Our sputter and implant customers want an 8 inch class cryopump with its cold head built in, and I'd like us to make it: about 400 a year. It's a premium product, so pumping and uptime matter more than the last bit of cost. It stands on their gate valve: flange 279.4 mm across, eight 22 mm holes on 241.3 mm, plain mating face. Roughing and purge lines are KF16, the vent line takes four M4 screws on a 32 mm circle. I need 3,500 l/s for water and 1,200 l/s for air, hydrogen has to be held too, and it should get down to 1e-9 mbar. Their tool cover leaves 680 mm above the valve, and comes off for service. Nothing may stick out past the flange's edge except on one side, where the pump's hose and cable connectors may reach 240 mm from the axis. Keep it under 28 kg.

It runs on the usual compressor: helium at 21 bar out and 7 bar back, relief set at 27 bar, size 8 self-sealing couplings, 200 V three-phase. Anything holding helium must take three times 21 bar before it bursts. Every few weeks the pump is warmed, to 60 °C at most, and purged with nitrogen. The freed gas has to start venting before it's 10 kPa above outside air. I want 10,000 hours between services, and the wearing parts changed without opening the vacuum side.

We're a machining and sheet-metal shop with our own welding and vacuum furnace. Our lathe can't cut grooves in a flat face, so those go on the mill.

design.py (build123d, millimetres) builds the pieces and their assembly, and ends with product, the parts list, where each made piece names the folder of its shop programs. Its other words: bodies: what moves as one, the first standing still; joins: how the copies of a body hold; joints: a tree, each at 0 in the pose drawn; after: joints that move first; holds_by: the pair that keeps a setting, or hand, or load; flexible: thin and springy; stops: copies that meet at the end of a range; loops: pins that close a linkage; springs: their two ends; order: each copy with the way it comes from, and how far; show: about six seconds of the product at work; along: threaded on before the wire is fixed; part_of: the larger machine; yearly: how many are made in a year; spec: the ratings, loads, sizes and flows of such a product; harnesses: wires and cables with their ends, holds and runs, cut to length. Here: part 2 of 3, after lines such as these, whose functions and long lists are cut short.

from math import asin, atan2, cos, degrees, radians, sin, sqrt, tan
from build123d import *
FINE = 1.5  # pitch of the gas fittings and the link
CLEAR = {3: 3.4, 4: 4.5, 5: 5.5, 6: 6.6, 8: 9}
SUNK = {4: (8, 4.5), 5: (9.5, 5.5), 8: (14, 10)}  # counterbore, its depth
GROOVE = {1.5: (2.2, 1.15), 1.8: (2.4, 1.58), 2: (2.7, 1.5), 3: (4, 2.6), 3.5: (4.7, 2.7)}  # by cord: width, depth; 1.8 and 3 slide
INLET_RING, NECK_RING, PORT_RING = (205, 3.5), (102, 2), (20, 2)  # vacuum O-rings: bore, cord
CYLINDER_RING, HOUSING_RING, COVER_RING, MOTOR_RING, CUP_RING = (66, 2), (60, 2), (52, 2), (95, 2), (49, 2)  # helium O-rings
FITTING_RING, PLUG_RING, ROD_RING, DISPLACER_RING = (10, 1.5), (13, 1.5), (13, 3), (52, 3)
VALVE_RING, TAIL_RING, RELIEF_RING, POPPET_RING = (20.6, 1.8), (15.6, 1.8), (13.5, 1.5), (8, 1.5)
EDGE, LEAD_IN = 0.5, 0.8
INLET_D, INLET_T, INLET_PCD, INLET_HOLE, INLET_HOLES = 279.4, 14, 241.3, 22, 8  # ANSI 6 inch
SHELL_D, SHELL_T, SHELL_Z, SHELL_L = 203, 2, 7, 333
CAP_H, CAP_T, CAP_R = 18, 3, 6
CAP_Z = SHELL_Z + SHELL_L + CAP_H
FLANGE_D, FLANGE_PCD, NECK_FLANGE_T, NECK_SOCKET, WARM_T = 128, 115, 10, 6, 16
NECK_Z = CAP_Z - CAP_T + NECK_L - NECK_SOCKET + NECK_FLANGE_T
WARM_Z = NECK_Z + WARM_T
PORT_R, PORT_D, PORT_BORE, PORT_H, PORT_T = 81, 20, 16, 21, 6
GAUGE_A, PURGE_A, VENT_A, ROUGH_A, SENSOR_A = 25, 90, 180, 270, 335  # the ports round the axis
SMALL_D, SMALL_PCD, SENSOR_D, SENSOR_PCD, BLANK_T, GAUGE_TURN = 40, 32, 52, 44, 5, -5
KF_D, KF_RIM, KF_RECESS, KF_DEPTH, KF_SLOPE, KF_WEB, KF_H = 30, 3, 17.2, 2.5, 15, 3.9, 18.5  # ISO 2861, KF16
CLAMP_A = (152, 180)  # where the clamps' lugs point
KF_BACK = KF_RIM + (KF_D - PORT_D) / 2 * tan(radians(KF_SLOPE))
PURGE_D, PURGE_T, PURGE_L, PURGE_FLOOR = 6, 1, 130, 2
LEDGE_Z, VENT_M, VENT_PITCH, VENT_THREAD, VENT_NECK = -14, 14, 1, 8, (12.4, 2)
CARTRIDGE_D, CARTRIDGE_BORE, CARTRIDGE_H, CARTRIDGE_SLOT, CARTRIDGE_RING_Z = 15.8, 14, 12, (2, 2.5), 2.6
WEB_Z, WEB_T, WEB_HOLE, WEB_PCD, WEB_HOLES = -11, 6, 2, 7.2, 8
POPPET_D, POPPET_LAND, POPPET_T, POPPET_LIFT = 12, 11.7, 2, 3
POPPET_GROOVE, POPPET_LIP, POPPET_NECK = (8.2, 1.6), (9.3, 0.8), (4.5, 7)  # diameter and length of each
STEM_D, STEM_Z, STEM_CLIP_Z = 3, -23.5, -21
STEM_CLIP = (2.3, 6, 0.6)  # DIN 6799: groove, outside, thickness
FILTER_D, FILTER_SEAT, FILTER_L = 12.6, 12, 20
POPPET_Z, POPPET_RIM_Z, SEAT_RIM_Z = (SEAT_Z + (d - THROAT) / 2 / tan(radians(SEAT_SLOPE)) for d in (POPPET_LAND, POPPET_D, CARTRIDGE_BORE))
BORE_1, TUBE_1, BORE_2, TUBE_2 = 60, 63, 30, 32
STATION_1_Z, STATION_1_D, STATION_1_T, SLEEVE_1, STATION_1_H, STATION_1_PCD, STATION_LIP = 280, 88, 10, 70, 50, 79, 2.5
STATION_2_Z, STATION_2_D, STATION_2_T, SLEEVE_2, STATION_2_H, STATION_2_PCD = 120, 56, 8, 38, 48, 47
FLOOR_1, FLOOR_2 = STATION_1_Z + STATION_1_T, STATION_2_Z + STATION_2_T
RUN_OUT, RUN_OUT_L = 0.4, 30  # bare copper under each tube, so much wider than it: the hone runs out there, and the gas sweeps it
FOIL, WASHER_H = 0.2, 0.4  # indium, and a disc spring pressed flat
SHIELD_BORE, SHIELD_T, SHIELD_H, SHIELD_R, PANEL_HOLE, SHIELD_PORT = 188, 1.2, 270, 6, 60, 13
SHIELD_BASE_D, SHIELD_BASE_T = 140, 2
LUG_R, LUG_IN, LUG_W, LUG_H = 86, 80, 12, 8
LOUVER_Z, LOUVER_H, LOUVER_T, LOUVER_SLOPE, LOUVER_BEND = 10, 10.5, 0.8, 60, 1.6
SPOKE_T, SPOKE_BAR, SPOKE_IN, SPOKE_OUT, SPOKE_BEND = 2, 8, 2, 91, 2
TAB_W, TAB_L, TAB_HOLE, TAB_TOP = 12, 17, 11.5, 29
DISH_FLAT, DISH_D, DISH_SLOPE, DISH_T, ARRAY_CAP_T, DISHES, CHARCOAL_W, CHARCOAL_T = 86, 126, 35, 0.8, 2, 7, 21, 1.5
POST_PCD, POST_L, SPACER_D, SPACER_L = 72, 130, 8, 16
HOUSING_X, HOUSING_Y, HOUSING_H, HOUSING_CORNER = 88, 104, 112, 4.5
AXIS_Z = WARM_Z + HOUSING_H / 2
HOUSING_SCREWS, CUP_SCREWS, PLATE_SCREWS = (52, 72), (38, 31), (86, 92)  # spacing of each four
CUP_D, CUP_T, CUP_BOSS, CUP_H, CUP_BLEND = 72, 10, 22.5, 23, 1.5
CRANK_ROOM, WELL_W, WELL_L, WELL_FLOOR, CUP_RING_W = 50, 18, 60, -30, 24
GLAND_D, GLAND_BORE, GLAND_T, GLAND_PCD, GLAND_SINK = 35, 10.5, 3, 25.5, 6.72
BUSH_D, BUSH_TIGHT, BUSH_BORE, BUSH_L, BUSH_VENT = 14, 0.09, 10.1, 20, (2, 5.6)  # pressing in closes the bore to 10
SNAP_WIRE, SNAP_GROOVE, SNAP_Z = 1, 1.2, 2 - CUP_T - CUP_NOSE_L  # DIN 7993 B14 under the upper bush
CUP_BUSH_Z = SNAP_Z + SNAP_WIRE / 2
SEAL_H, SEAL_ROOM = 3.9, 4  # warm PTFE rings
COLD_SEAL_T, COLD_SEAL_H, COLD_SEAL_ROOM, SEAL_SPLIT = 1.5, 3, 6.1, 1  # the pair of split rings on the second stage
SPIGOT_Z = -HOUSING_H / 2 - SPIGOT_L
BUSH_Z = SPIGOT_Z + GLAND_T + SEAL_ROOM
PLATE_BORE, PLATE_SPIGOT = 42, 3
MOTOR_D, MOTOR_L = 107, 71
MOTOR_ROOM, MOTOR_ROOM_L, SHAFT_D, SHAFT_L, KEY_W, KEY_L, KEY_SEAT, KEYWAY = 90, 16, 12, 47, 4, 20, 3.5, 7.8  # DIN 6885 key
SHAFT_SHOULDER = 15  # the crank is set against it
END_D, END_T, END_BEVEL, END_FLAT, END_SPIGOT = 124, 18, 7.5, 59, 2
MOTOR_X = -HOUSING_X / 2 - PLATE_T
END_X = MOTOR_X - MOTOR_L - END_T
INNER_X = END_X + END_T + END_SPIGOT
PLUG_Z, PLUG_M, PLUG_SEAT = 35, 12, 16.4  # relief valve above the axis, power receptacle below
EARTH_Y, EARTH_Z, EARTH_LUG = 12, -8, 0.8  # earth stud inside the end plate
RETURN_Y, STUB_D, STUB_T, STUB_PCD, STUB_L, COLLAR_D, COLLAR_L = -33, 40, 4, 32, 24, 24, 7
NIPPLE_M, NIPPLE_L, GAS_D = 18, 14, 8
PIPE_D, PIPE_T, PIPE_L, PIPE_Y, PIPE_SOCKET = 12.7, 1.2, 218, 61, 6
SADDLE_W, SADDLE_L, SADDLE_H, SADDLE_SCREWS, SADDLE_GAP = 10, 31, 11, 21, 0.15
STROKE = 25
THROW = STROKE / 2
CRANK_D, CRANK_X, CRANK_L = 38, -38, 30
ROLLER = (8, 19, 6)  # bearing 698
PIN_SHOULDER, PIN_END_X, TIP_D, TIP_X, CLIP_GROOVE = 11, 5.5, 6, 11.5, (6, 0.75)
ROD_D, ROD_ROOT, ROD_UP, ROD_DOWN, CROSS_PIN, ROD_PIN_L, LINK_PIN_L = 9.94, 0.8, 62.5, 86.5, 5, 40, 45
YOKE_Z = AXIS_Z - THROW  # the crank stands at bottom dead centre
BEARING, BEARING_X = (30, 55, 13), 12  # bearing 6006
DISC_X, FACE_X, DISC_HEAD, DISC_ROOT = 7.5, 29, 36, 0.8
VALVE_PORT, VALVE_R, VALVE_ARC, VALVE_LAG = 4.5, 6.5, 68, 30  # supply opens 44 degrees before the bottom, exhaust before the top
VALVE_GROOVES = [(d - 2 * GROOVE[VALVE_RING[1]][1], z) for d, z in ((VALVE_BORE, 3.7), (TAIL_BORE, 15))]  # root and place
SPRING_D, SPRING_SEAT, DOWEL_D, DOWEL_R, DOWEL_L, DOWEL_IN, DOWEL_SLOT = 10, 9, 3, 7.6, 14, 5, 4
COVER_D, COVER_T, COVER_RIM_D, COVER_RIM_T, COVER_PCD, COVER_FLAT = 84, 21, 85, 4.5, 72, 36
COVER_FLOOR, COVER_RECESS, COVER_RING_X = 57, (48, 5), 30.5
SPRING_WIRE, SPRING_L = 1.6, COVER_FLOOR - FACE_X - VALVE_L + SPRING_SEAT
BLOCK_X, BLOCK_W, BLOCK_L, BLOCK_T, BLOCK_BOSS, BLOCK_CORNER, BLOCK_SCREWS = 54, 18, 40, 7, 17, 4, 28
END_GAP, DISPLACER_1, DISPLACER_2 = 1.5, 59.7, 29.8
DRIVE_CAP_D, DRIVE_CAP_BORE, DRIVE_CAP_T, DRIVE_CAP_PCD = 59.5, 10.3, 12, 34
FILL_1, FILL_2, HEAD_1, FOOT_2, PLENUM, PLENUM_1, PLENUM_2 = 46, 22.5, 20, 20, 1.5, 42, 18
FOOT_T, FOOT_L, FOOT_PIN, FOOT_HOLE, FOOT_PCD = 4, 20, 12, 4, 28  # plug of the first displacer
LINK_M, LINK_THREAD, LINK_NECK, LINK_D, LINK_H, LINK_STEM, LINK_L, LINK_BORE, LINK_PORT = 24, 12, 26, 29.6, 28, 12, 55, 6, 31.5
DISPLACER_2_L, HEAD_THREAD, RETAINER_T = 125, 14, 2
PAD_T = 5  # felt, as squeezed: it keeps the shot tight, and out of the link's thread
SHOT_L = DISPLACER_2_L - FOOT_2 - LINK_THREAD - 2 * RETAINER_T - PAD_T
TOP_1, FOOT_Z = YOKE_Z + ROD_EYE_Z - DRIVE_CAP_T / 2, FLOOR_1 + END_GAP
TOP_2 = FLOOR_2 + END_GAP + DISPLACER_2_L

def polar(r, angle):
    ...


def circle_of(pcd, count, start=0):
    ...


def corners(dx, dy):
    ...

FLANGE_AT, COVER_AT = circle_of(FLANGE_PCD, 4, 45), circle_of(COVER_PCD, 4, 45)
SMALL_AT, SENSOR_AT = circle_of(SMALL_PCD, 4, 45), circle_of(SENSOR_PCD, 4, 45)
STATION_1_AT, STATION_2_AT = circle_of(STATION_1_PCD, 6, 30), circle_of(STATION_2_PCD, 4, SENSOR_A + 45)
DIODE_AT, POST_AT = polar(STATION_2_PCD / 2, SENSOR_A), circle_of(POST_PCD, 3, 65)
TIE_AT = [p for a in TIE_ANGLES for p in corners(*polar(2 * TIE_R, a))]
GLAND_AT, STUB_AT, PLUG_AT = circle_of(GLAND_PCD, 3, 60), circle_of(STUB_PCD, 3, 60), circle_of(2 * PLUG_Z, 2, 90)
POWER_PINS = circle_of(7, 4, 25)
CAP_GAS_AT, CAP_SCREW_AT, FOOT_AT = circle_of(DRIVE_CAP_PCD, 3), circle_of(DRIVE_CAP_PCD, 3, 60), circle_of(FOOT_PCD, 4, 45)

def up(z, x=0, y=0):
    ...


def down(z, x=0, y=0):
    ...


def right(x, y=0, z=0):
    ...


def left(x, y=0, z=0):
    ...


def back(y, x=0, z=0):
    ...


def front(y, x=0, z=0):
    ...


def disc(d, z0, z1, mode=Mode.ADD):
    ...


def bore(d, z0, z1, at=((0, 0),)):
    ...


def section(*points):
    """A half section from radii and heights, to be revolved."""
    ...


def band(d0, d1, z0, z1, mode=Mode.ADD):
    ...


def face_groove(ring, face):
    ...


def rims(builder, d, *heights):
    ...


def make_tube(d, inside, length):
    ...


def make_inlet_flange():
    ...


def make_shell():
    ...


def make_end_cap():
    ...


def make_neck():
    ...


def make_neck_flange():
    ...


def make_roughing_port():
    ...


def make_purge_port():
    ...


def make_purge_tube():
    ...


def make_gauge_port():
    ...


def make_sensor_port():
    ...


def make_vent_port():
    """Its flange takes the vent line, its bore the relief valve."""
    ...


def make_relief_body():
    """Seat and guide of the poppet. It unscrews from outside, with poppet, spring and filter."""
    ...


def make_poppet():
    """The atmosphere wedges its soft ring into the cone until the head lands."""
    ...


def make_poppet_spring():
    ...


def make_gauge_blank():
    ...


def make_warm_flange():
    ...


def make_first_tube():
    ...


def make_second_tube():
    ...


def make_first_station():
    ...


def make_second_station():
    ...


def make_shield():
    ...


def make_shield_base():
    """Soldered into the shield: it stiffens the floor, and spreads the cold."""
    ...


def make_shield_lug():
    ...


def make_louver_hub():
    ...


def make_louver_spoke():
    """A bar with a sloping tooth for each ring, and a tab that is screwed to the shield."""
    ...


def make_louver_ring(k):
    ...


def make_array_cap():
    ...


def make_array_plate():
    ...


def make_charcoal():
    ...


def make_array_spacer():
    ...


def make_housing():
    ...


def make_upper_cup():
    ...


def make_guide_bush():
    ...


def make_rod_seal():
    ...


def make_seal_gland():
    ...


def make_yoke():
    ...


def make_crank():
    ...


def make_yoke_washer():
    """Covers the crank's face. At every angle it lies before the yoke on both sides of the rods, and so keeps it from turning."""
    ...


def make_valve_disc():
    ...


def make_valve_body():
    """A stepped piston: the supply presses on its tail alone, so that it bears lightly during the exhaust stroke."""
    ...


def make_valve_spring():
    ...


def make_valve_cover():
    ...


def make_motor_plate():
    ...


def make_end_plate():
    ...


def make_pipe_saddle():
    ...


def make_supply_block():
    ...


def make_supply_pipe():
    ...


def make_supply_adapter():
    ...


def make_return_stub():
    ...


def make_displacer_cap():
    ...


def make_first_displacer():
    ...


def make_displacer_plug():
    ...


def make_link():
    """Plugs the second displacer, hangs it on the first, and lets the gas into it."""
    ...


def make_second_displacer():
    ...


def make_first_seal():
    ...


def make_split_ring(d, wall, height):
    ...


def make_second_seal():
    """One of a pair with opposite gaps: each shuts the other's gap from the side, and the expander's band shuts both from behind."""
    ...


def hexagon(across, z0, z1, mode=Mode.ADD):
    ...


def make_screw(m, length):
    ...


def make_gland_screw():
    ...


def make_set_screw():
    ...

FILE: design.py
def make_nut():
    with BuildPart() as nut:
        hexagon(7, 0, 3.2)
        bore(4, 0, 3.2)
    return nut.part


def make_pin(d, length):
    with BuildPart() as pin:
        disc(d, 0, length)
        chamfer(rims(pin, d, 0, length), d / 10)
    return pin.part


def make_spring_pin():
    with BuildPart() as pin:
        band(CROSS_PIN - 2, CROSS_PIN, -ROD_PIN_L, 0)
        chamfer(rims(pin, CROSS_PIN, -ROD_PIN_L, 0), EDGE)
        Box(0.6, CROSS_PIN, ROD_PIN_L, align=(Align.CENTER, Align.MAX, Align.MAX), mode=Mode.SUBTRACT)
    return pin.part


def make_snap_ring():
    with BuildPart() as ring:
        Torus(BUSH_D / 2, SNAP_WIRE / 2, major_angle=318)
    return ring.part


def make_clip(groove, d, t):
    with BuildPart() as clip:
        band(groove, d, 0, t)
        Box(d, 0.8 * groove, t, align=(Align.MIN, Align.CENTER, Align.MIN), mode=Mode.SUBTRACT)
    return clip.part


def make_disc_spring():
    with BuildPart() as spring:
        revolve(section((4, 0), (4, 0.4), (2.1, 0.6), (2.1, 0.2)), Axis.Z)
    return spring.part


def make_bearing_inner_ring():
    with BuildPart() as ring:
        band(BEARING[0], 38, 0, BEARING[2])
        fillet(rims(ring, BEARING[0], 0, BEARING[2]), 1)
    return ring.part


def make_key():
    with BuildPart() as key:
        with BuildSketch():
            SlotOverall(KEY_L, KEY_W)
        extrude(amount=KEY_W)
    return key.part


def make_o_ring(inside, cord):
    with BuildPart() as ring:
        Torus((inside + cord) / 2, cord / 2)
    return ring.part


def make_cup_ring():
    """An O-ring as it lies round the yoke's well."""
    with BuildPart() as ring:
        with BuildSketch(mode=Mode.PRIVATE) as track:
            SlotCenterToCenter(WELL_L - WELL_W, CUP_RING_W, rotation=90)
        with BuildSketch(Plane.XZ):
            with Locations((CUP_RING_W / 2, 0)):
                Circle(CUP_RING[1] / 2)
        sweep(path=track.wire())
    return ring.part


def make_foil(d, inside, holes=()):
    with BuildPart() as foil:
        band(inside, d, 0, FOIL)
        if holes:
            bore(CLEAR[4], 0, FOIL, holes)
    return foil.part


def make_relief_filter():
    with BuildPart() as thimble:
        disc(FILTER_D, 0, FILTER_L)
        bore(FILTER_SEAT - 0.12, 0, FILTER_L - 0.3)
        with Locations(up(FILTER_L / 2 + 1)), PolarLocations(FILTER_D / 2, 16):
            Box(2, 1, FILTER_L - 6, mode=Mode.SUBTRACT)
    return thimble.part


def make_regenerator(d, length, pcd, pore):
    with BuildPart() as fill:
        disc(d, 0, length)
        bore(pore, 0, length, [(0, 0), *circle_of(pcd, 6)])
    return fill.part


def make_lead_shot():
    return make_tube(FILL_2, 13, SHOT_L)


def make_motor():
    with BuildPart() as motor:
        disc(MOTOR_D, -MOTOR_L, 0)
        disc(PLATE_BORE - 0.05, 0, 2)
        bore(MOTOR_ROOM, -MOTOR_L, MOTOR_ROOM_L - MOTOR_L)
        bore(SHAFT_SHOULDER + 0.08, -40, 2)
        bore(7, -MOTOR_L, 2, circle_of(31, 2))  # the returning helium cools the windings
    return motor.part


def make_motor_shaft():
    with BuildPart() as shaft:
        disc(SHAFT_SHOULDER, -39.9, CRANK_X - MOTOR_X)
        disc(SHAFT_D - 0.02, 0, SHAFT_L)
        with BuildSketch(Plane(back(KEY_SEAT, 0, CRANK_X + CRANK_L / 2 - MOTOR_X))):
            SlotOverall(KEY_L, KEY_W, rotation=90)
        extrude(amount=KEY_W, mode=Mode.SUBTRACT)
    return shaft.part


def crests(d, z0, z1, pitch=1.27):
    for k in range(int((z1 - z0) / pitch)):
        z = z0 + k * pitch
        revolve(section((d / 2, z), (d / 2, z + 0.8), (d / 2 - 0.6, z + 0.4)), Axis.Z, mode=Mode.SUBTRACT)


def make_coupling():
    with BuildPart() as coupling:
        disc(COLLAR_D, 0, 11)
        hexagon(27, 11, 16)
        disc(25.4, 16, 36)  # 1-20 UNEF
        chamfer(rims(coupling, 25.4, 36), 1)
        crests(25.4, 18, 35)
        bore(NIPPLE_M, 0, NIPPLE_L)
        bore(GAS_D, 0, 36)
        bore(19, 28, 36)
        with Locations(back(COLLAR_D / 2, 0, 6)):
            bore(3, -2, 0)  # for a pin spanner
        face_groove(FITTING_RING, down(NIPPLE_L))
    return coupling.part


def make_helium_relief():
    with BuildPart() as valve:
        disc(PLUG_M, -12, 0)
        disc(20, 0, 2)  # collar over the O-ring
        hexagon(17, 2, 11)
        disc(15, 11, 19)
        chamfer(rims(valve, 15, 19), 1)
        bore(5, -12, 0)
        bore(6, 16, 19)
    return valve.part


def make_power_receptacle():
    with BuildPart() as socket:
        disc(PLUG_M, -END_T - END_SPIGOT, 0)
        hexagon(19, 0, 3)
        disc(15.9, 3, 10)
        bore(13, 3, 10)
        with Locations(*[(-y, z) for y, z in POWER_PINS]):
            disc(1.5, -END_T - END_SPIGOT - 3, 9)
    return socket.part


def make_sensor_receptacle():
    with BuildPart() as socket:
        disc(SENSOR_D, 0, BLANK_T)
        chamfer(rims(socket, SENSOR_D, 0, BLANK_T), EDGE)
        disc(25.4, BLANK_T, 40)  # 1-20 UNEF
        crests(25.4, 21, 39)
        bore(22, 26, 40)
        bore(CLEAR[4], 0, BLANK_T, SENSOR_AT)
        face_groove(PORT_RING, down(0))
        with Locations(*circle_of(12, 8), *circle_of(4, 2)):
            disc(1.5, -4, 36)
    return socket.part


def make_kf_blank():
    with BuildPart() as blank:
        revolve(section((0, 0), (KF_D / 2, 0), (KF_D / 2, KF_RIM), (PORT_D / 2, KF_BACK), (0, KF_BACK)), Axis.Z)
        disc(PORT_D, KF_BACK, KF_BACK + 0.5)
        bore(KF_RECESS, 0, KF_DEPTH)
    return blank.part


def make_centring_ring():
    with BuildPart() as ring:
        band(PORT_BORE, 17, -4, 4)
        band(PORT_BORE, 18, -KF_WEB / 2, KF_WEB / 2)
    return ring.part


def make_centring_seal():
    with BuildPart() as seal:
        with BuildSketch(Plane.XZ):
            with Locations((11.8, 0)):
                RectangleRounded(5.6, KF_WEB, 0.4 * KF_WEB)  # squeezed between the faces
        revolve(axis=Axis.Z)
    return seal.part


def make_kf_clamp_half():
    with BuildPart() as half:
        with BuildSketch():
            Circle(22.5)
            with Locations((25.5, 0)):
                Rectangle(22, 18)  # lug
            with Locations((-22, 0)):
                SlotOverall(18, 14)
            split(bisect_by=Plane.ZX.offset(1))
            with Locations((-26, 0)):
                Circle(5)  # hinge
        extrude(amount=8, both=True)
        bore(10, -8, 0, [(-26, 0)])
        revolve(section((0, -6.04), (11, -6.04), (16, -4.7), (16, 4.7), (11, 6.04), (0, 6.04)), Axis.Z, mode=Mode.SUBTRACT)
        bore(22, -8, 8)
        with Locations((33, 0)):
            Box(10.4, 20, 5.4, mode=Mode.SUBTRACT)  # fork for the swing bolt
        with Locations((-26, 0)):
            Box(14, 30, 4, mode=Mode.SUBTRACT)  # fork of the hinge
        with Locations((-26, 0)):
            disc(4, 0, 8.6)  # its rivet
    return half.part


def make_kf_bolt():
    with BuildPart() as bolt:
        with Locations(front(0, 30.5)):
            disc(5, -13, 25)
            disc(10, -13, -9)  # eye
            disc(11, 9, 17)  # wing nut
        with BuildSketch(Plane.YZ.offset(30.5)) as wings:
            Polygon((-10, 3), (-19, 14), (-26, 11), (-17, 3), align=None)
            fillet(wings.vertices().sort_by(Axis.Y)[-2:], 2)
            mirror(about=Plane.XZ)
        extrude(amount=1.5, both=True)
    return bolt.part


SHIELD_Z, ARRAY_Z = STATION_1_Z - FOIL - SHIELD_T, STATION_2_Z - FOIL
ARRAY_TOP = ARRAY_Z + DISHES * (SPACER_L + DISH_T)
DIODE_TOP = FLOOR_2 + FOIL + 4
PIPE_X = BLOCK_X - BLOCK_W / 2 + PIPE_SOCKET
ADAPTER_X = PIPE_X - PIPE_L + PIPE_SOCKET

if __name__ == "__main__":
    head, side, top = up(AXIS_Z), HOUSING_X / 2, AXIS_Z + HOUSING_H / 2
    gauge, purge, vent, rough, sensor = (Rot(Z=a) * up(CAP_Z, PORT_R) for a in (GAUGE_A, PURGE_A, VENT_A, ROUGH_A, SENSOR_A))
    gauge *= Rot(Z=GAUGE_TURN)
    relief = vent * up(LEDGE_Z)
    kf = [rough * up(KF_H + KF_WEB / 2), purge * up(KF_H + KF_WEB / 2)]
    clamps = [kf[0] * Rot(Z=CLAMP_A[0] - ROUGH_A) * down(0), kf[1] * Rot(Z=CLAMP_A[1] - PURGE_A)]
    lugs = [Rot(Z=45 + 90 * k) * up(LOUVER_Z + TAB_TOP, LUG_R) for k in range(4)]
    spokes = [Rot(Z=45 + 90 * k - degrees(asin(TAB_HOLE / LUG_R))) * up(LOUVER_Z) for k in range(4)]
    dishes = [ARRAY_Z + (k + 1) * (SPACER_L + DISH_T) for k in range(DISHES)]
    panel_seats = [*[down(SHIELD_Z - SHIELD_BASE_T, *p) for p in STATION_1_AT], *[down(ARRAY_Z - ARRAY_CAP_T, *p) for p in STATION_2_AT],
                   *[p * down(-SPOKE_T) for p in lugs]]
    stub, adapter = head * left(END_X, RETURN_Y), head * left(ADAPTER_X, PIPE_Y)
    couplings = [stub * up(STUB_L), adapter * up(COLLAR_L)]
    block, saddle = head * back(COVER_FLAT, BLOCK_X), head * back(END_FLAT + SADDLE_GAP, END_X + SADDLE_W / 2)
    roller, earth = head * right(-ROLLER[2] / 2, 0, -THROW), head * right(INNER_X + EARTH_LUG, EARTH_Y, EARTH_Z)
    lie = {cord: up(-depth / 2) for cord, (_, depth) in GROOVE.items()}  # an O-ring in the groove under a face
    m4x10, m4x12, m5x16, m5x25, tie_screw = make_screw(4, 10), make_screw(4, 12), make_screw(5, 16), make_screw(5, 25), make_screw(5, 100)
    plate, spacer, washer, nut, coupling = make_array_plate(), make_array_spacer(), make_disc_spring(), make_nut(), make_coupling()
    charcoal = make_charcoal()
    assembly = Compound(children=[
        up(0) * make_inlet_flange(),  # Inlet flange-1
        up(INLET_RING[1] / 2) * make_o_ring(sum(INLET_RING) - GROOVE[3.5][0], INLET_RING[1]),  # Inlet O-ring-1
        up(SHELL_Z) * Rot(Z=150) * make_shell(),  # Shell-1
        down(CAP_Z - CAP_T) * make_end_cap(),  # End cap-1
        up(CAP_Z - CAP_T) * make_neck(),  # Neck-1
        up(NECK_Z) * make_neck_flange(),  # Neck flange-1
        up(NECK_Z) * lie[2] * make_o_ring(*NECK_RING),  # Neck O-ring-1
        *[down(NECK_Z - NECK_FLANGE_T, *p) * make_screw(5, 20) for p in FLANGE_AT],  # Neck screw
        rough * make_roughing_port(),  # Roughing port-1
        purge * make_purge_port(),  # Purge port-1
        purge * down(PURGE_FLOOR) * make_purge_tube(),  # Purge tube-1
        *[p * make_centring_ring() for p in kf],  # Centring ring
        *[p * make_centring_seal() for p in kf],  # Centring seal
        *[p * up(KF_WEB / 2) * make_kf_blank() for p in kf],  # KF blank
        *[p * half * make_kf_clamp_half() for half in (up(0), down(0)) for p in clamps],  # KF clamp half
        *[p * make_kf_bolt() for p in clamps],  # KF clamp bolt
        gauge * make_gauge_port(),  # Gauge port-1
        gauge * up(PORT_H) * make_gauge_blank(),  # Gauge blank-1
        sensor * make_sensor_port(),  # Sensor port-1
        sensor * up(PORT_H) * make_sensor_receptacle(),  # Sensor receptacle-1
        *[p * down(PORT_H) * lie[2] * make_o_ring(*PORT_RING) for p in (gauge, sensor)],  # Port O-ring
        *[gauge * up(PORT_H + BLANK_T, *p) * m4x10 for p in SMALL_AT],  # Port screw
        *[sensor * up(PORT_H + BLANK_T, *p) * m4x10 for p in SENSOR_AT],  # Port screw
        vent * make_vent_port(),  # Vent port-1
        relief * make_relief_body(),  # Relief body-1
        relief * up(CARTRIDGE_RING_Z) * make_o_ring(*RELIEF_RING),  # Relief O-ring-1
        relief * make_poppet(),  # Poppet-1
        relief * up(POPPET_Z - POPPET_RING[1] / 2) * make_o_ring(POPPET_GROOVE[0], POPPET_RING[1]),  # Poppet O-ring-1
        relief * up(STEM_CLIP_Z) * make_poppet_spring(),  # Poppet spring-1
        relief * down(STEM_CLIP_Z) * make_clip(*STEM_CLIP),  # Poppet clip-1
        relief * down(-VENT_THREAD) * make_relief_filter(),  # Relief filter-1
        up(WARM_Z) * make_warm_flange(),  # Warm flange-1
        up(FLOOR_1 + RUN_OUT_L) * make_first_tube(),  # First tube-1
        up(STATION_1_Z) * make_first_station(),  # First station-1
        up(FLOOR_2 + RUN_OUT_L) * make_second_tube(),  # Second tube-1
        up(STATION_2_Z) * make_second_station(),  # Second station-1
        up(WARM_Z) * lie[2] * make_o_ring(*CYLINDER_RING),  # Cylinder O-ring-1
        up(FLOOR_2, *DIODE_AT) * make_foil(8, 3.2),  # Diode foil-1
        up(FLOOR_2 + FOIL, *DIODE_AT) * make_tube(8, 3.2, 4),  # Diode-1
        up(DIODE_TOP, *DIODE_AT) * make_tube(6.2, 3.1, 0.8),  # Diode washer-1
        up(DIODE_TOP + 0.8, *DIODE_AT) * make_screw(3, 12),  # Diode screw-1
        up(STATION_1_Z - FOIL) * make_foil(STATION_1_D - 1, PANEL_HOLE, STATION_1_AT),  # Shield foil-1
        down(SHIELD_Z) * make_shield(),  # Shield-1
        down(SHIELD_Z) * make_shield_base(),  # Shield base-1
        *[p * up(FOIL) * make_shield_lug() for p in lugs],  # Shield lug
        *[p * make_foil(10, CLEAR[4]) for p in lugs],  # Louver foil
        *[p * make_louver_spoke() for p in spokes],  # Louver spoke
        spokes[0] * up(LOUVER_H + SPOKE_BAR) * make_louver_hub(),  # Louver hub-1
        up(LOUVER_Z) * make_louver_ring(0),  # Louver ring A-1
        up(LOUVER_Z) * make_louver_ring(1),  # Louver ring B-1
        up(LOUVER_Z) * make_louver_ring(2),  # Louver ring C-1
        up(LOUVER_Z) * make_louver_ring(3),  # Louver ring D-1
        up(LOUVER_Z) * make_louver_ring(4),  # Louver ring E-1
        up(LOUVER_Z) * make_louver_ring(5),  # Louver ring F-1
        up(ARRAY_Z) * make_foil(STATION_2_D - 1, BORE_2, [*STATION_2_AT, DIODE_AT]),  # Array foil-1
        up(ARRAY_Z) * make_array_cap(),  # Array cap-1
        *[up(z) * plate for z in dishes],  # Array plate
        *[up(z) * charcoal for z in dishes],  # Charcoal
        *[down(z - DISH_T, *p) * spacer for z in dishes for p in POST_AT],  # Array spacer
        *[up(ARRAY_TOP + 5, *p) * make_pin(4, -POST_L) for p in POST_AT],  # Array rod
        *[down(ARRAY_Z - ARRAY_CAP_T, *p) * nut for p in POST_AT],  # Array nut
        *[up(ARRAY_TOP + WASHER_H, *p) * nut for p in POST_AT],  # Array nut
        *[p * washer for p in panel_seats],  # Disc spring
        *[up(ARRAY_TOP, *p) * washer for p in POST_AT],  # Disc spring
        *[p * up(WASHER_H) * m4x12 for p in panel_seats],  # Panel screw
        head * make_housing(),  # Housing-1
        *[up(top - SUNK[8][1], *p) * make_screw(8, 110) for p in corners(*HOUSING_SCREWS)],  # Housing screw
        up(top) * make_upper_cup(),  # Upper cup-1
        up(top - CUP_T) * lie[2] * make_cup_ring(),  # Cup O-ring-1
        *[up(top - SUNK[5][1], *p) * m5x16 for p in corners(*CUP_SCREWS)],  # Cup screw
        *[up(z) * make_guide_bush() for z in (AXIS_Z + BUSH_Z, top + CUP_BUSH_Z)],  # Guide bush
        up(top + SNAP_Z) * make_snap_ring(),  # Bush snap ring-1
        head * up(SPIGOT_Z + GLAND_T) * make_rod_seal(),  # Rod seal-1
        head * up(BUSH_Z - SEAL_ROOM / 2) * make_o_ring(*ROD_RING),  # Rod O-ring-1
        head * down(SPIGOT_Z) * make_seal_gland(),  # Seal gland-1
        *[head * down(SPIGOT_Z, *p) * make_gland_screw() for p in GLAND_AT],  # Gland screw
        up(YOKE_Z) * make_yoke(),  # Yoke-1
        head * right(0) * Rot(Z=90) * make_crank(),  # Crank-1
        head * up(KEY_SEAT, CRANK_X + CRANK_L / 2) * make_key(),  # Key-1
        head * up(KEY_SEAT + KEY_W + 10, CRANK_X + CRANK_L / 2) * make_set_screw(),  # Set screw-1
        head * right(CRANK_X + CRANK_L) * Rot(Z=90) * make_yoke_washer(),  # Yoke washer-1
        roller * make_tube(11.5, ROLLER[0], ROLLER[2]),  # Roller inner ring-1
        roller * make_tube(ROLLER[1], 11.6, ROLLER[2]),  # Roller outer ring-1
        roller * up(ROLLER[2]) * make_clip(CLIP_GROOVE[0], 12, 0.7),  # Roller clip-1
        head * right(0) * make_valve_disc(),  # Valve disc-1
        head * right(BEARING_X) * make_bearing_inner_ring(),  # Bearing inner ring-1
        head * right(BEARING_X) * make_tube(BEARING[1], 38.1, BEARING[2]),  # Bearing outer ring-1
        head * right(FACE_X) * make_valve_body(),  # Valve body-1
        head * right(FACE_X + VALVE_GROOVES[0][1]) * make_o_ring(*VALVE_RING),  # Valve O-ring-1
        head * right(FACE_X + VALVE_GROOVES[1][1]) * make_o_ring(*TAIL_RING),  # Valve tail O-ring-1
        head * left(COVER_FLOOR) * make_valve_spring(),  # Valve spring-1
        head * left(COVER_FLOOR + DOWEL_IN, 0, DOWEL_R) * make_pin(DOWEL_D, DOWEL_L),  # Valve dowel-1
        head * right(side) * make_valve_cover(),  # Valve cover-1
        head * right(COVER_RING_X) * make_o_ring(*COVER_RING),  # Cover O-ring-1
        *[head * p * lie[2] * make_o_ring(*HOUSING_RING) for p in (right(side), left(-side))],  # Housing O-ring
        *[head * right(side + COVER_T - SUNK[5][1], *p) * m5x25 for p in COVER_AT],  # Cover screw
        head * right(MOTOR_X) * make_motor_plate(),  # Motor plate-1
        *[head * left(MOTOR_X, *p) * make_screw(6, 25) for p in corners(*PLATE_SCREWS)],  # Plate screw
        head * right(MOTOR_X) * make_motor(),  # Motor-1
        head * right(MOTOR_X) * make_motor_shaft(),  # Motor shaft-1
        *[head * p * lie[2] * make_o_ring(*MOTOR_RING) for p in (left(MOTOR_X), right(END_X + END_T))],  # Motor O-ring
        head * left(END_X) * make_end_plate(),  # End plate-1
        *[head * left(END_X, *p) * tie_screw for p in TIE_AT],  # Tie screw
        head * left(END_X, 0, PLUG_Z) * make_helium_relief(),  # Helium relief valve-1
        head * left(END_X, 0, -PLUG_Z) * make_power_receptacle(),  # Power receptacle-1
        *[head * left(END_X, 0, z) * lie[1.5] * make_o_ring(*PLUG_RING) for z in (PLUG_Z, -PLUG_Z)],  # Plug O-ring
        earth * make_tube(7.6, 4.1, 0.9),  # Earth washer-1
        earth * up(0.9) * m4x10,  # Earth screw-1
        stub * make_return_stub(),  # Return stub-1
        *[stub * up(STUB_T, *p) * m4x12 for p in STUB_AT],  # Stub screw
        block * make_supply_block(),  # Supply block-1
        *[block * up(BLOCK_T, *p) * m5x16 for p in circle_of(BLOCK_SCREWS, 2, 90)],  # Block screw
        head * left(PIPE_X, PIPE_Y) * make_supply_pipe(),  # Supply pipe-1
        adapter * make_supply_adapter(),  # Supply adapter-1
        saddle * make_pipe_saddle(),  # Pipe saddle-1
        *[saddle * up(SADDLE_H, *p) * make_screw(4, 20) for p in circle_of(SADDLE_SCREWS, 2, 90)],  # Saddle screw
        *[p * coupling for p in couplings],  # Helium coupling
        *[p * down(NIPPLE_L) * lie[1.5] * make_o_ring(*FITTING_RING) for p in couplings],  # Fitting O-ring
        *[p * lie[1.5] * make_o_ring(*FITTING_RING) for p in (stub, block * down(0))],  # Fitting O-ring
        up(TOP_1) * make_displacer_cap(),  # Displacer cap-1
        *[up(TOP_1 + DRIVE_CAP_T - SUNK[4][1], *p) * make_screw(4, 20) for p in CAP_SCREW_AT],  # Displacer screw
        up(TOP_1) * make_first_displacer(),  # First displacer-1

        up(TOP_1 - SEAL_ROOM) * make_first_seal(),  # First seal-1
        up(TOP_1 - SEAL_ROOM / 2) * make_o_ring(*DISPLACER_RING),  # Displacer O-ring-1
        up(FOOT_Z + FOOT_L) * make_regenerator(FILL_1 + 0.16, TOP_1 - HEAD_1 - FOOT_Z - FOOT_L, FOOT_PCD, 11),  # Screen stack-1
        up(FOOT_Z) * make_displacer_plug(),  # Displacer plug-1
        back(ROD_PIN_L / 2, 0, TOP_1 + DRIVE_CAP_T / 2) * make_spring_pin(),  # Cross pin-1
        back(-LINK_PIN_L / 2, 0, FOOT_Z + FOOT_PIN) * make_pin(CROSS_PIN, LINK_PIN_L),  # Link pin-1
        up(TOP_2) * make_link(),  # Link-1
        up(TOP_2) * make_second_displacer(),  # Second displacer-1
        *[up(TOP_2 + k * COLD_SEAL_H) * Rot(Z=180 * k) * make_second_seal() for k in range(2)],  # Second seal
        up(TOP_2) * Rot(Z=90) * make_split_ring(BORE_2 - 2 * COLD_SEAL_T + 0.2, 0.3, 2 * COLD_SEAL_H - 0.2),  # Expander spring-1
        down(TOP_2 - LINK_THREAD - RETAINER_T) * make_regenerator(FILL_2 + 0.1, PAD_T, 9, 4),  # Shot pad-1
        down(TOP_2 - LINK_THREAD - RETAINER_T - PAD_T) * make_lead_shot(),  # Lead shot-1
        *[down(TOP_2 - LINK_THREAD - z) * make_regenerator(FILL_2 + 0.1, RETAINER_T, 9, 4) for z in (RETAINER_T + PAD_T + SHOT_L, 0)],  # Shot retainer
    ])


def copies(name, last, first=1):
    return [f"{name}-{k}" for k in range(first, last + 1)]


def made(material, finish, *names, **more):
    return {name: {"folder": name.lower().replace(" ", "_"), "material": material, "finish": finish, **more} for name in names}


def put(way, travel, *steps):
    return [{"put": [step] if isinstance(step, str) else step, "from": way, "travel": travel} for step in steps]


def group(name, first, *steps):
    return {"group": name, "steps": [{"put": [first] if isinstance(first, str) else first}, *steps]}


def shut_clamp(k, port, hooked, inward):
    """The half beside the neck is hooked on askew and turned home; the other half and the bolt slide in."""
    lugs, place = CLAMP_A[k - 1], polar(PORT_R, port)
    return [{"put": [f"KF clamp half-{k}"], "turn": {"at": [*place, CAP_Z], "axis": ABOVE, "angle": hooked - lugs},
             "path": [[*polar(9.6, hooked + inward), 0], [0, 0, 20], [*place, 0]]},
            *put([*polar(1, lugs - inward), 0], 80, f"KF clamp half-{k + 2}"),
            {"put": [f"KF clamp bolt-{k}"], "path": [[*polar(14, lugs), 0], [0, 0, 25], [*place, 0]]}]


ABOVE, BELOW, RIGHT, LEFT, BEHIND = [0, 0, 1], [0, 0, -1], [1, 0, 0], [-1, 0, 0], [0, 1, 0]
LOUVER_RINGS = [f"Louver ring {k}" for k in "ABCDEF"]
SCREWS = {"Neck screw": "M5x20", "Port screw": "M4x10", "Diode screw": "M3x12", "Panel screw": "M4x12", "Housing screw": "M8x110",
          "Cup screw": "M5x16", "Cover screw": "M5x25", "Plate screw": "M6x25", "Tie screw": "M5x100", "Stub screw": "M4x12",
          "Block screw": "M5x16", "Saddle screw": "M4x20", "Displacer screw": "M4x20", "Earth screw": "M4x10"}
O_RINGS = {"Neck": NECK_RING, "Port": PORT_RING, "Relief": RELIEF_RING, "Cylinder": CYLINDER_RING, "Rod": ROD_RING,
           "Valve": VALVE_RING, "Cover": COVER_RING, "Housing": HOUSING_RING, "Motor": MOTOR_RING, "Plug": PLUG_RING,
           "Valve tail": TAIL_RING, "Fitting": FITTING_RING, "Displacer": DISPLACER_RING}
MOTOR = "low-speed synchronous motor 200 V three-phase 50 W, 72 rpm, 3 N m, helium-tight case 107 x 71"
CLAMP, CENTRING = "hinged KF16 clamp with wing nut", "centering ring KF16, stainless with FKM O-ring"
VENT_XY, SENSOR_XY = polar(PORT_R, VENT_A), polar(PORT_R, SENSOR_A)

product = {
    "name": "Cryopump with two-stage cold head",
    "yearly": 400,
    "part_of": "vacuum process chamber",
    "pieces": {
        **made("stainless steel 304", "polished stainless", "Inlet flange", "Shell", "End cap", "Neck", "Neck flange", "Roughing port",
               "Purge port", "Purge tube", "Gauge port", "Sensor port", "Vent port", "Relief body"),
        **made("stainless steel 304", "stainless", "Gauge blank", "Poppet", "Poppet spring", "Warm flange", "First tube", "Second tube",
               "Valve spring", "Return stub", "Supply block", "Supply pipe", "Supply adapter", "Link"),
        **made("copper OFHC", "copper", "First station", "Second station"),
        **made("copper OFHC", "nickel", "Shield", inside="black"),
        **made("copper OFHC", "nickel", "Shield base", "Shield lug", "Louver spoke", "Louver hub", *LOUVER_RINGS,
               "Array cap", "Array plate", "Array spacer"),
        **made("aluminium 6061-T6", "aluminium", "Housing", "Upper cup", "Seal gland", "Valve cover", "Motor plate", "End plate",
               "Pipe saddle", "Displacer cap"),
        **made("stainless steel 440C", "stainless", "Yoke", "Valve disc"),
        **made("alloy steel 42CrMo4", "bright steel", "Crank"),
        # bearing grades: the PEEK is filled with carbon, graphite and PTFE (friction 0.15), the PTFE with bronze
        **made("PEEK", "#303030 plastic", "Guide bush", "Yoke washer", "Valve body"),
        **made("PTFE", "#55504a plastic", "Rod seal", "First seal", "Second seal", flexible=True),
        **made("phenolic laminate", "#8a5428 plastic", "First displacer", "Displacer plug", "Second displacer"),
        **{name: {"bought": f"ISO4762 {size}", "finish": "stainless"} for name, size in SCREWS.items()},
        **{f"{name} O-ring": {"bought": f"ORING {d}x{cord}", "material": "rubber FKM"} for name, (d, cord) in O_RINGS.items()},
        # its stretch keeps it in when the pump is lifted
        "Inlet O-ring": {"bought": "FKM O-ring 200 x 3.5, stretched 2%", "material": "rubber FKM", "finish": "black rubber", "grams": 11},
        "Poppet O-ring": {"bought": "FKM O-ring {} x {}, 60 Shore A".format(*POPPET_RING), "material": "rubber FKM",
                          "finish": "black rubber", "grams": 0.1},
        "Cup O-ring": {"bought": "FKM O-ring {} x {}, laid oval".format(*CUP_RING), "material": "rubber FKM", "finish": "black rubber", "grams": 1},
        "Gland screw": {"bought": "ISO10642 M3x10", "finish": "stainless"},
        "Set screw": {"bought": "ISO4026 M5x10"},
        "Array rod": {"bought": f"ROD M4x{POST_L}", "finish": "stainless"},
        "Array nut": {"bought": "ISO4032 M4", "finish": "stainless"},
        "Link pin": {"bought": f"ISO2338 {CROSS_PIN}x{LINK_PIN_L}", "finish": "stainless"},
        "Cross pin": {"bought": f"slotted spring pin ISO 8752 {CROSS_PIN} x {ROD_PIN_L}, heavy duty, 17.54 kN", "material": "spring steel",
                      "finish": "blackened steel", "grams": 3.7},
        "Valve dowel": {"bought": f"hardened dowel pin {DOWEL_D} m6 x {DOWEL_L}, steel, ISO 8734", "material": "hardened steel, 60 HRC",
                        "finish": "ground steel", "grams": 0.89},
        "Bush snap ring": {"bought": "round wire snap ring DIN 7993 B14, in a bore 14, wire 1", "material": "spring steel",
                           "finish": "bright steel", "grams": 0.24, "flexible": True},
        "Earth washer": {"bought": "spring lock washer M4, DIN 127 B, 4.1 x 7.6 x 0.9", "material": "zinc steel", "finish": "zinc steel", "grams": 0.19},
        "Diode washer": {"bought": "spring lock washer M3, DIN 127 B, 3.1 x 6.2 x 0.8", "material": "stainless spring steel 301", "finish": "stainless",
                         "grams": 0.11},
        "Relief filter": {"bought": "thimble filter 12 x 20, 100 mesh, with push-on rim", "material": "stainless steel 304", "finish": "stainless",
                          "grams": 1, "flexible": True},
        "Poppet clip": {"bought": "DIN6799 2.3", "finish": "stainless"},
        "Roller clip": {"bought": "DIN6799 6"},
        "Roller inner ring": {"bought": "BEARING 698"},
        "Roller outer ring": {"bought": "BEARING 698"},
        "Bearing inner ring": {"bought": "BEARING 6006"},
        "Bearing outer ring": {"bought": "BEARING 6006"},
        "Key": {"bought": "parallel key DIN6885 A 4 x 4 x 20, steel C45", "material": "steel C45", "finish": "bright steel", "grams": 2.4},
        "Disc spring": {"bought": "disc spring DIN 2093 A, 8 x 4.2 x 0.4, 210 N", "material": "stainless spring steel 301", "finish": "stainless",
                        "grams": 0.11, "flexible": True},
        "Expander spring": {"bought": "flat band expander ring 5.8 x 0.3, 29 across when free", "material": "stainless spring steel 301",
                            "finish": "stainless", "grams": 1.1, "flexible": True},
        "KF clamp half": {"bought": CLAMP, "material": "aluminium", "finish": "aluminium", "grams": 22},
        "KF clamp bolt": {"bought": CLAMP, "material": "zinc steel", "finish": "zinc steel", "grams": 14},
        "KF blank": {"bought": "KF blank flange KF16, stainless", "material": "stainless steel 304", "finish": "stainless", "grams": 24},
        "Centring ring": {"bought": CENTRING, "material": "stainless steel 304", "finish": "stainless", "grams": 2.5},
        "Centring seal": {"bought": CENTRING, "material": "rubber FKM", "finish": "black rubber", "grams": 2.6},
        "Shield foil": {"bought": "indium foil 0.2, die-cut 87 x 60", "material": "indium", "finish": "tin", "grams": 4.4},
        "Array foil": {"bought": "indium foil 0.2, die-cut 55 x 30", "material": "indium", "finish": "tin", "grams": 2.3},
        "Louver foil": {"bought": "indium foil 0.2, die-cut 10 x 4.5", "material": "indium", "finish": "tin", "grams": 0.1},
        "Diode foil": {"bought": "indium foil 0.2, die-cut 8 x 3.2", "material": "indium", "finish": "tin", "grams": 0.06},
        "Charcoal": {"bought": "activated coconut charcoal, 1.5 mm granules", "material": "charcoal", "finish": "black", "grams": 5},
        "Screen stack": {"bought": "regenerator screens 46, 200 mesh", "material": "phosphor bronze", "finish": "bronze", "grams": 500},
        "Lead shot": {"bought": "regenerator shot 0.3 mm", "material": "lead", "finish": "dark grey", "grams": 230},
        "Shot pad": {"bought": "wool felt disc 23 x 6", "material": "felt", "finish": "white felt", "grams": 0.6},
        "Shot retainer": {"bought": "sintered bronze filter disc 22.6 x 2, pores 0.1", "material": "sintered bronze", "finish": "bronze", "grams": 4},
        "Motor": {"bought": MOTOR, "material": "steel", "finish": "black paint", "grams": 3200},
        "Motor shaft": {"bought": MOTOR, "material": "steel", "finish": "bright steel", "grams": 75},
        "Diode": {"bought": "silicon diode temperature sensor in a copper bobbin 8 x 4, 10 uA", "material": "copper", "finish": "gold", "grams": 1.2},
        "Sensor receptacle": {"bought": "hermetic receptacle, 10 pins, 1-20 UNEF, flange 52", "material": "stainless steel 304",
                              "finish": "stainless", "grams": 140},
        "Power receptacle": {"bought": "hermetic receptacle, 4 pins, 250 V 5 A, M12 x 1.5", "material": "stainless steel 304", "finish": "stainless",
                             "grams": 25, "threads": [{"male": True, "d": PLUG_M, "pitch": FINE, "from": [0, 0, 0], "to": [0, 0, -END_T - END_SPIGOT]}]},
        "Helium relief valve": {"bought": "relief valve 27 bar, M12 x 1.5, collar 20", "material": "brass", "finish": "brass", "grams": 35,
                                "threads": [{"male": True, "d": PLUG_M, "pitch": FINE, "from": [0, 0, 0], "to": [0, 0, -12]}]},
        "Helium coupling": {"bought": "self-sealing helium coupling, male half, size 8", "material": "stainless steel 304", "finish": "stainless",
                            "grams": 95, "threads": [{"male": False, "d": NIPPLE_M, "pitch": FINE, "from": [0, 0, 0], "to": [0, 0, NIPPLE_L]}]},
    },
    "bodies": {
        "frame": ["Inlet flange-1"],
        "crank": ["Motor shaft-1", "Crank-1", "Key-1", "Set screw-1", "Yoke washer-1", "Roller inner ring-1", "Roller clip-1"],
        "roller": ["Roller outer ring-1"],
        "valve": ["Valve disc-1", "Bearing inner ring-1"],
        "displacers": ["Yoke-1", "Displacer cap-1", *copies("Displacer screw", 3), "First displacer-1", "First seal-1", "Displacer O-ring-1",
                       "Screen stack-1", "Displacer plug-1", "Cross pin-1", "Link pin-1", "Link-1", "Second displacer-1",
                       *copies("Second seal", 2), "Expander spring-1", "Lead shot-1", "Shot pad-1", *copies("Shot retainer", 2)],
        "valve body": ["Valve body-1", "Valve O-ring-1", "Valve tail O-ring-1"],
        "poppet": ["Poppet-1", "Poppet O-ring-1", "Poppet clip-1"],
    },
    "joins": [
        # TIG, from the vacuum side; the butt between shell and end cap is welded through from outside
        ["Shell-1", "Inlet flange-1", "weld"], ["Neck-1", "Neck flange-1", "weld"], ["Purge tube-1", "Purge port-1", "weld"],
        *[[f"{name}-1", "End cap-1", "weld"] for name in ("Shell", "Neck", "Roughing port", "Purge port", "Gauge port", "Sensor port", "Vent port")],
        # vacuum furnace
        ["First tube-1", "Warm flange-1", "braze"], ["First tube-1", "First station-1", "braze"],
        ["Second tube-1", "First station-1", "braze"], ["Second tube-1", "Second station-1", "braze"],
        ["Supply pipe-1", "Supply block-1", "braze"], ["Supply pipe-1", "Supply adapter-1", "braze"],
        # silver solder
        *[[piece, "Shield-1", "solder"] for piece in ("Shield base-1", *copies("Shield lug", 4))],
        *[[spoke, f"{name}-1", "solder"] for spoke in copies("Louver spoke", 4) for name in ("Louver hub", *LOUVER_RINGS)],
        # indium-tin solder on the spacers' ends: the clamped stack is sweated at 125 C, which the epoxy bears
        *[[spacer, dish, "solder"] for k in range(1, DISHES + 1) for spacer in copies("Array spacer", 3 * k, 3 * k - 2)
          for dish in ["Array cap-1", *copies("Array plate", DISHES)][k - 1:k + 1]],
        # low-temperature epoxy
        *[[f"Charcoal-{k}", f"Array plate-{k}", "glue"] for k in range(1, DISHES + 1)],
        ["Displacer plug-1", "First displacer-1", "glue"], ["Link-1", "Second displacer-1", "glue"],
        # thread locker, on the screws that shake in the helium
        ["Set screw-1", "Crank-1", "glue"], *[[screw, "Housing-1", "glue"] for screw in copies("Gland screw", 3)],
        *[[screw, "First displacer-1", "glue"] for screw in copies("Displacer screw", 3)],
        ["Guide bush-1", "Housing-1", "press"], ["Guide bush-2", "Upper cup-1", "press"], ["Valve dowel-1", "Valve cover-1", "press"],
        ["Cross pin-1", "Displacer cap-1", "press"], ["Relief filter-1", "Relief body-1", "press"],
        ["Roller inner ring-1", "Crank-1", "press"], ["Bearing inner ring-1", "Valve disc-1", "press"],
        ["Screen stack-1", "First displacer-1", "press"],  # the screens are rammed in, so that no gas passes round them
        ["Shot retainer-1", "Second displacer-1", "press"],  # the link screws the other one down on the felt
        ["Shot pad-1", "Second displacer-1", "press"],  # cut 0.5 over the bore
        *[[f"KF clamp half-{k + half}", flange, "clamp"] for k, port in ((1, "Roughing port-1"), (2, "Purge port-1"))
          for half in (0, 2) for flange in (port, f"KF blank-{k}")],
    ],
    "joints": [
        {"name": "crank", "type": "hinge", "on": "frame", "moves": "crank", "at": [MOTOR_X, 0, AXIS_Z], "axis": RIGHT},
        {"name": "roller", "type": "hinge", "on": "crank", "moves": "roller", "at": [0, 0, YOKE_Z], "axis": RIGHT},
        {"name": "valve", "type": "hinge", "on": "frame", "moves": "valve", "at": [BEARING_X + BEARING[2] / 2, 0, AXIS_Z], "axis": RIGHT},
        {"name": "stroke", "type": "slide", "on": "frame", "moves": "displacers", "at": [0, 0, YOKE_Z], "axis": ABOVE, "range": [0, STROKE]},
        {"name": "valve float", "type": "slide", "on": "frame", "moves": "valve body", "at": [FACE_X, 0, AXIS_Z], "axis": RIGHT, "range": [0, 1]},
        {"name": "relief", "type": "slide", "on": "frame", "moves": "poppet", "at": [*VENT_XY, CAP_Z + LEDGE_Z], "axis": ABOVE,
         "range": [0, POPPET_LIFT], "holds_by": "load"},
    ],
    "stops": [{"joint": "relief", "at": 0, "between": ["Poppet-1", "Relief body-1"]},
              {"joint": "relief", "at": POPPET_LIFT, "between": ["Poppet clip-1", "Relief body-1"]},
              {"joint": "valve float", "at": 0, "between": ["Valve body-1", "Valve disc-1"]},
              {"joint": "valve float", "at": 1, "between": ["Valve body-1", "Valve dowel-1"]}],
    "loops": [
        {"between": ["displacers", "roller"], "type": "slot", "at": [0, 0, YOKE_Z], "axis": RIGHT, "along": BEHIND},
        {"between": ["valve", "crank"], "type": "slot", "at": [(DISC_X + TIP_X) / 2, 0, YOKE_Z], "axis": RIGHT, "along": ABOVE},
    ],
    "springs": [{"copy": "Poppet spring-1", "from": ["poppet", [*VENT_XY, CAP_Z + LEDGE_Z + STEM_CLIP_Z]],
                 "to": ["frame", [*VENT_XY, CAP_Z + LEDGE_Z + WEB_Z]]},
                {"copy": "Valve spring-1", "from": ["frame", [COVER_FLOOR, 0, AXIS_Z]], "to": ["valve body", [COVER_FLOOR - SPRING_L, 0, AXIS_Z]]}],
    "harnesses": [
        # the compressor switches and fuses the three phases
        # the earth lead is fitted with its screw, before the others
        {"name": "Motor leads", "after": "Motor-1",
         "ends": {"motor": {"on": "Motor-1", "by": "lead", "at": [END_X + END_T + MOTOR_ROOM_L, 0, AXIS_Z + 30], "out": LEFT, "row": ABOVE, "pitch": 2},
                  "power": {"on": "Power receptacle-1", "by": "solder", "at": [INNER_X + 3, 0, AXIS_Z - PLUG_Z], "out": BEHIND,
                            "pins": {str(k + 1): [INNER_X + 3.6, y, AXIS_Z - PLUG_Z + z] for k, (y, z) in enumerate(POWER_PINS)}},
                  "earth": {"on": "Earth screw-1", "by": "ring M4", "at": [INNER_X, EARTH_Y, AXIS_Z + EARTH_Z], "out": [0, -1, 0], "row": RIGHT}},
         "runs": [["motor", 110, [END_X + END_T + 8, 30, AXIS_Z], "power"], ["power", 90, [INNER_X + 9, -20, AXIS_Z - 22], "earth"]],
         "wires": [*[[net, f"motor.{k}", f"power.{k}", f"AWG24 PTFE {colour}", 0.4] for k, net, colour in ((1, "U", "red"), (2, "V", "white"), (3, "W", "black"))],
                   ["PE", "power.4", "earth.1", "AWG20 PTFE green-yellow"]]},
        {"name": "Diode leads", "after": "@shield",
         "ends": {"diode": {"on": "Diode-1", "by": "lead", "at": [*polar(STATION_2_PCD / 2, SENSOR_A + 8), DIODE_TOP], "out": ABOVE, "pitch": 0.8},
                  "sensor": {"on": "Sensor receptacle-1", "by": "solder", "at": [*SENSOR_XY, CAP_Z + PORT_H - 4], "out": BELOW,
                             "row": [*polar(1, SENSOR_A), 0], "pitch": 4}},
         # taped to the cold tube and the shield, which take up the heat that comes along the leads
         "holds": {**{name: {"by": "tape", "on": "Second tube-1", "at": [*polar(TUBE_2 / 2 + 0.8, SENSOR_A), z], "along": ABOVE}
                      for name, z in (("low", 180), ("high", 240))},
                   "anchor": {"by": "tape", "on": "Shield base-1", "at": [*polar(58, SENSOR_A), SHIELD_Z - SHIELD_BASE_T - 0.8],
                              "along": [*polar(1, SENSOR_A), 0]}},
         "runs": [["diode", 55, "low", 62, "high", 64, "anchor", 148, [*SENSOR_XY, SHIELD_Z], "sensor"]],
         "wires": [["DIODE+", "diode.1", "sensor.1", "AWG36 phosphor bronze PTFE red", 0.001],
                   ["DIODE-", "diode.2", "sensor.2", "AWG36 phosphor bronze PTFE black", 0.001]]},
    ],
    "spec": {
        "size": [None, INLET_D, 608], "grams": 24000, "volts": 200, "watts": 50, "rpm": 72, "bar": 21, "mbar": 1e-9, "bake_c": 70,
        "vacuum": ["Shell-1", "End cap-1", "Neck-1", "Inlet flange-1"], "meets": ["He", "N2", "Ar", "H2", "water vapour"],
        "mates": [["Inlet flange-1", f"PCD {INLET_PCD}"], ["Vent port-1", f"PCD {SMALL_PCD}"],
                  ["Roughing port-1", "KF16 flange"], ["Purge port-1", "KF16 flange"]],
        # the exhaust stroke and the valve's drag in it add up to 2.6 N m at 10 K; in the supply stroke the pressure on the rod helps the motor
        "work": [{"drive": "crank", "by": "motor", "out": "stroke", "travel": STROKE, "newtons": 180, "rated": 3000},
                 {"drive": "crank", "by": "motor", "out": "valve", "travel": 360, "newtons": 600, "rated": 3000}],
        # the relief valves' setting: the head's own on the return side, the compressor's on the supply side
        "loads": [{"in": f"{name}-1", "bar": 27} for name in ("First tube", "Second tube", "First station", "Second station", "Supply pipe",
                                                              "Housing", "Valve cover", "Motor plate", "End plate")],
        "flows": [
            {"of": "helium", "bar": 21, "in": [ADAPTER_X - 30, PIPE_Y, AXIS_Z], "out": [0, 0, FLOOR_2 + END_GAP / 2],
             "open": {"crank": VALVE_LAG}, "shut": {"crank": VALVE_LAG + 180}, "bore": 3},
            {"of": "helium", "bar": 7, "in": [0, 0, FLOOR_2 + END_GAP / 2], "out": [END_X - STUB_L - 22, RETURN_Y, AXIS_Z],
             "open": {"crank": VALVE_LAG + 180}, "shut": {"crank": VALVE_LAG}, "bore": 3},
            {"of": "nitrogen", "bar": 0.07, "in": [*VENT_XY, CAP_Z - 50], "out": [*VENT_XY, CAP_Z + PORT_H - 3],
             "open": {"relief": POPPET_LIFT}, "shut": {"relief": 0}},
        ],
    },
    "order": [
        # vessel
        {"put": ["End cap-1"]},
        *put(ABOVE, 40, ["Roughing port-1", "Purge port-1", "Gauge port-1", "Sensor port-1", "Vent port-1"], "Neck-1", "Neck flange-1"),
        *put(BELOW, 150, "Purge tube-1", "Shell-1", "Inlet flange-1"),
        # cylinder
        group("cylinder", "Second station-1", *put(ABOVE, 40, "Second tube-1", "First station-1", "First tube-1", "Warm flange-1"),
              *[{"put": [name], "path": [[0, 0, 15], [80, 0, 0]]} for name in ("Diode foil-1", "Diode-1", "Diode washer-1", "Diode screw-1")]),
        *put(ABOVE, 360, "Neck O-ring-1", "@cylinder", "Cylinder O-ring-1"),
        *[{"put": [screw], "path": [[0, 0, -22], [2 * x, 2 * y, 0]]} for screw, (x, y) in zip(copies("Neck screw", 4), FLANGE_AT)],
        # drive
        group("valve disc", "Valve disc-1", *put(LEFT, 25, ["Bearing inner ring-1", "Bearing outer ring-1"])),
        group("valve body", "Valve body-1", *put(LEFT, 10, "Valve O-ring-1"), *put(RIGHT, 10, "Valve tail O-ring-1")),
        group("cover", "Valve cover-1", *put(LEFT, 45, "Valve dowel-1", "Valve spring-1", "@valve body", "Cover O-ring-1")),
        group("cup", "Upper cup-1", *put(BELOW, 25, "Guide bush-2", "Bush snap ring-1")),
        group("end plate", "End plate-1", *put(RIGHT, 15, "Motor O-ring-2", "Earth washer-1", "Earth screw-1"),
              *put(LEFT, 45, copies("Plug O-ring", 2), ["Helium relief valve-1", "Power receptacle-1"], "Fitting O-ring-3", "Return stub-1",
                   copies("Stub screw", 3), "Fitting O-ring-1", "Helium coupling-1")),
        group("motor", "Motor plate-1", *put(LEFT, 110, "Motor O-ring-1", ["Motor-1", "Motor shaft-1"], "@end plate", copies("Tie screw", 8)),
              *put(ABOVE, 10, "Key-1"), *put(RIGHT, 35, "Crank-1", "Yoke washer-1", ["Roller inner ring-1", "Roller outer ring-1"]),
              *put(ABOVE, 15, "Set screw-1"), *put([0, -1, 0], 15, "Roller clip-1")),
        group("link", "Link-1", *put(BELOW, 20, "Expander spring-1", "Second seal-2", "Second seal-1")),
        group("second displacer", "Second displacer-1", *put(ABOVE, 125, "Shot retainer-1", "Lead shot-1", "Shot pad-1", "Shot retainer-2", "@link")),
        group("plug", "Displacer plug-1", *put(BELOW, 30, "@second displacer"), *put(BEHIND, 60, "Link pin-1")),
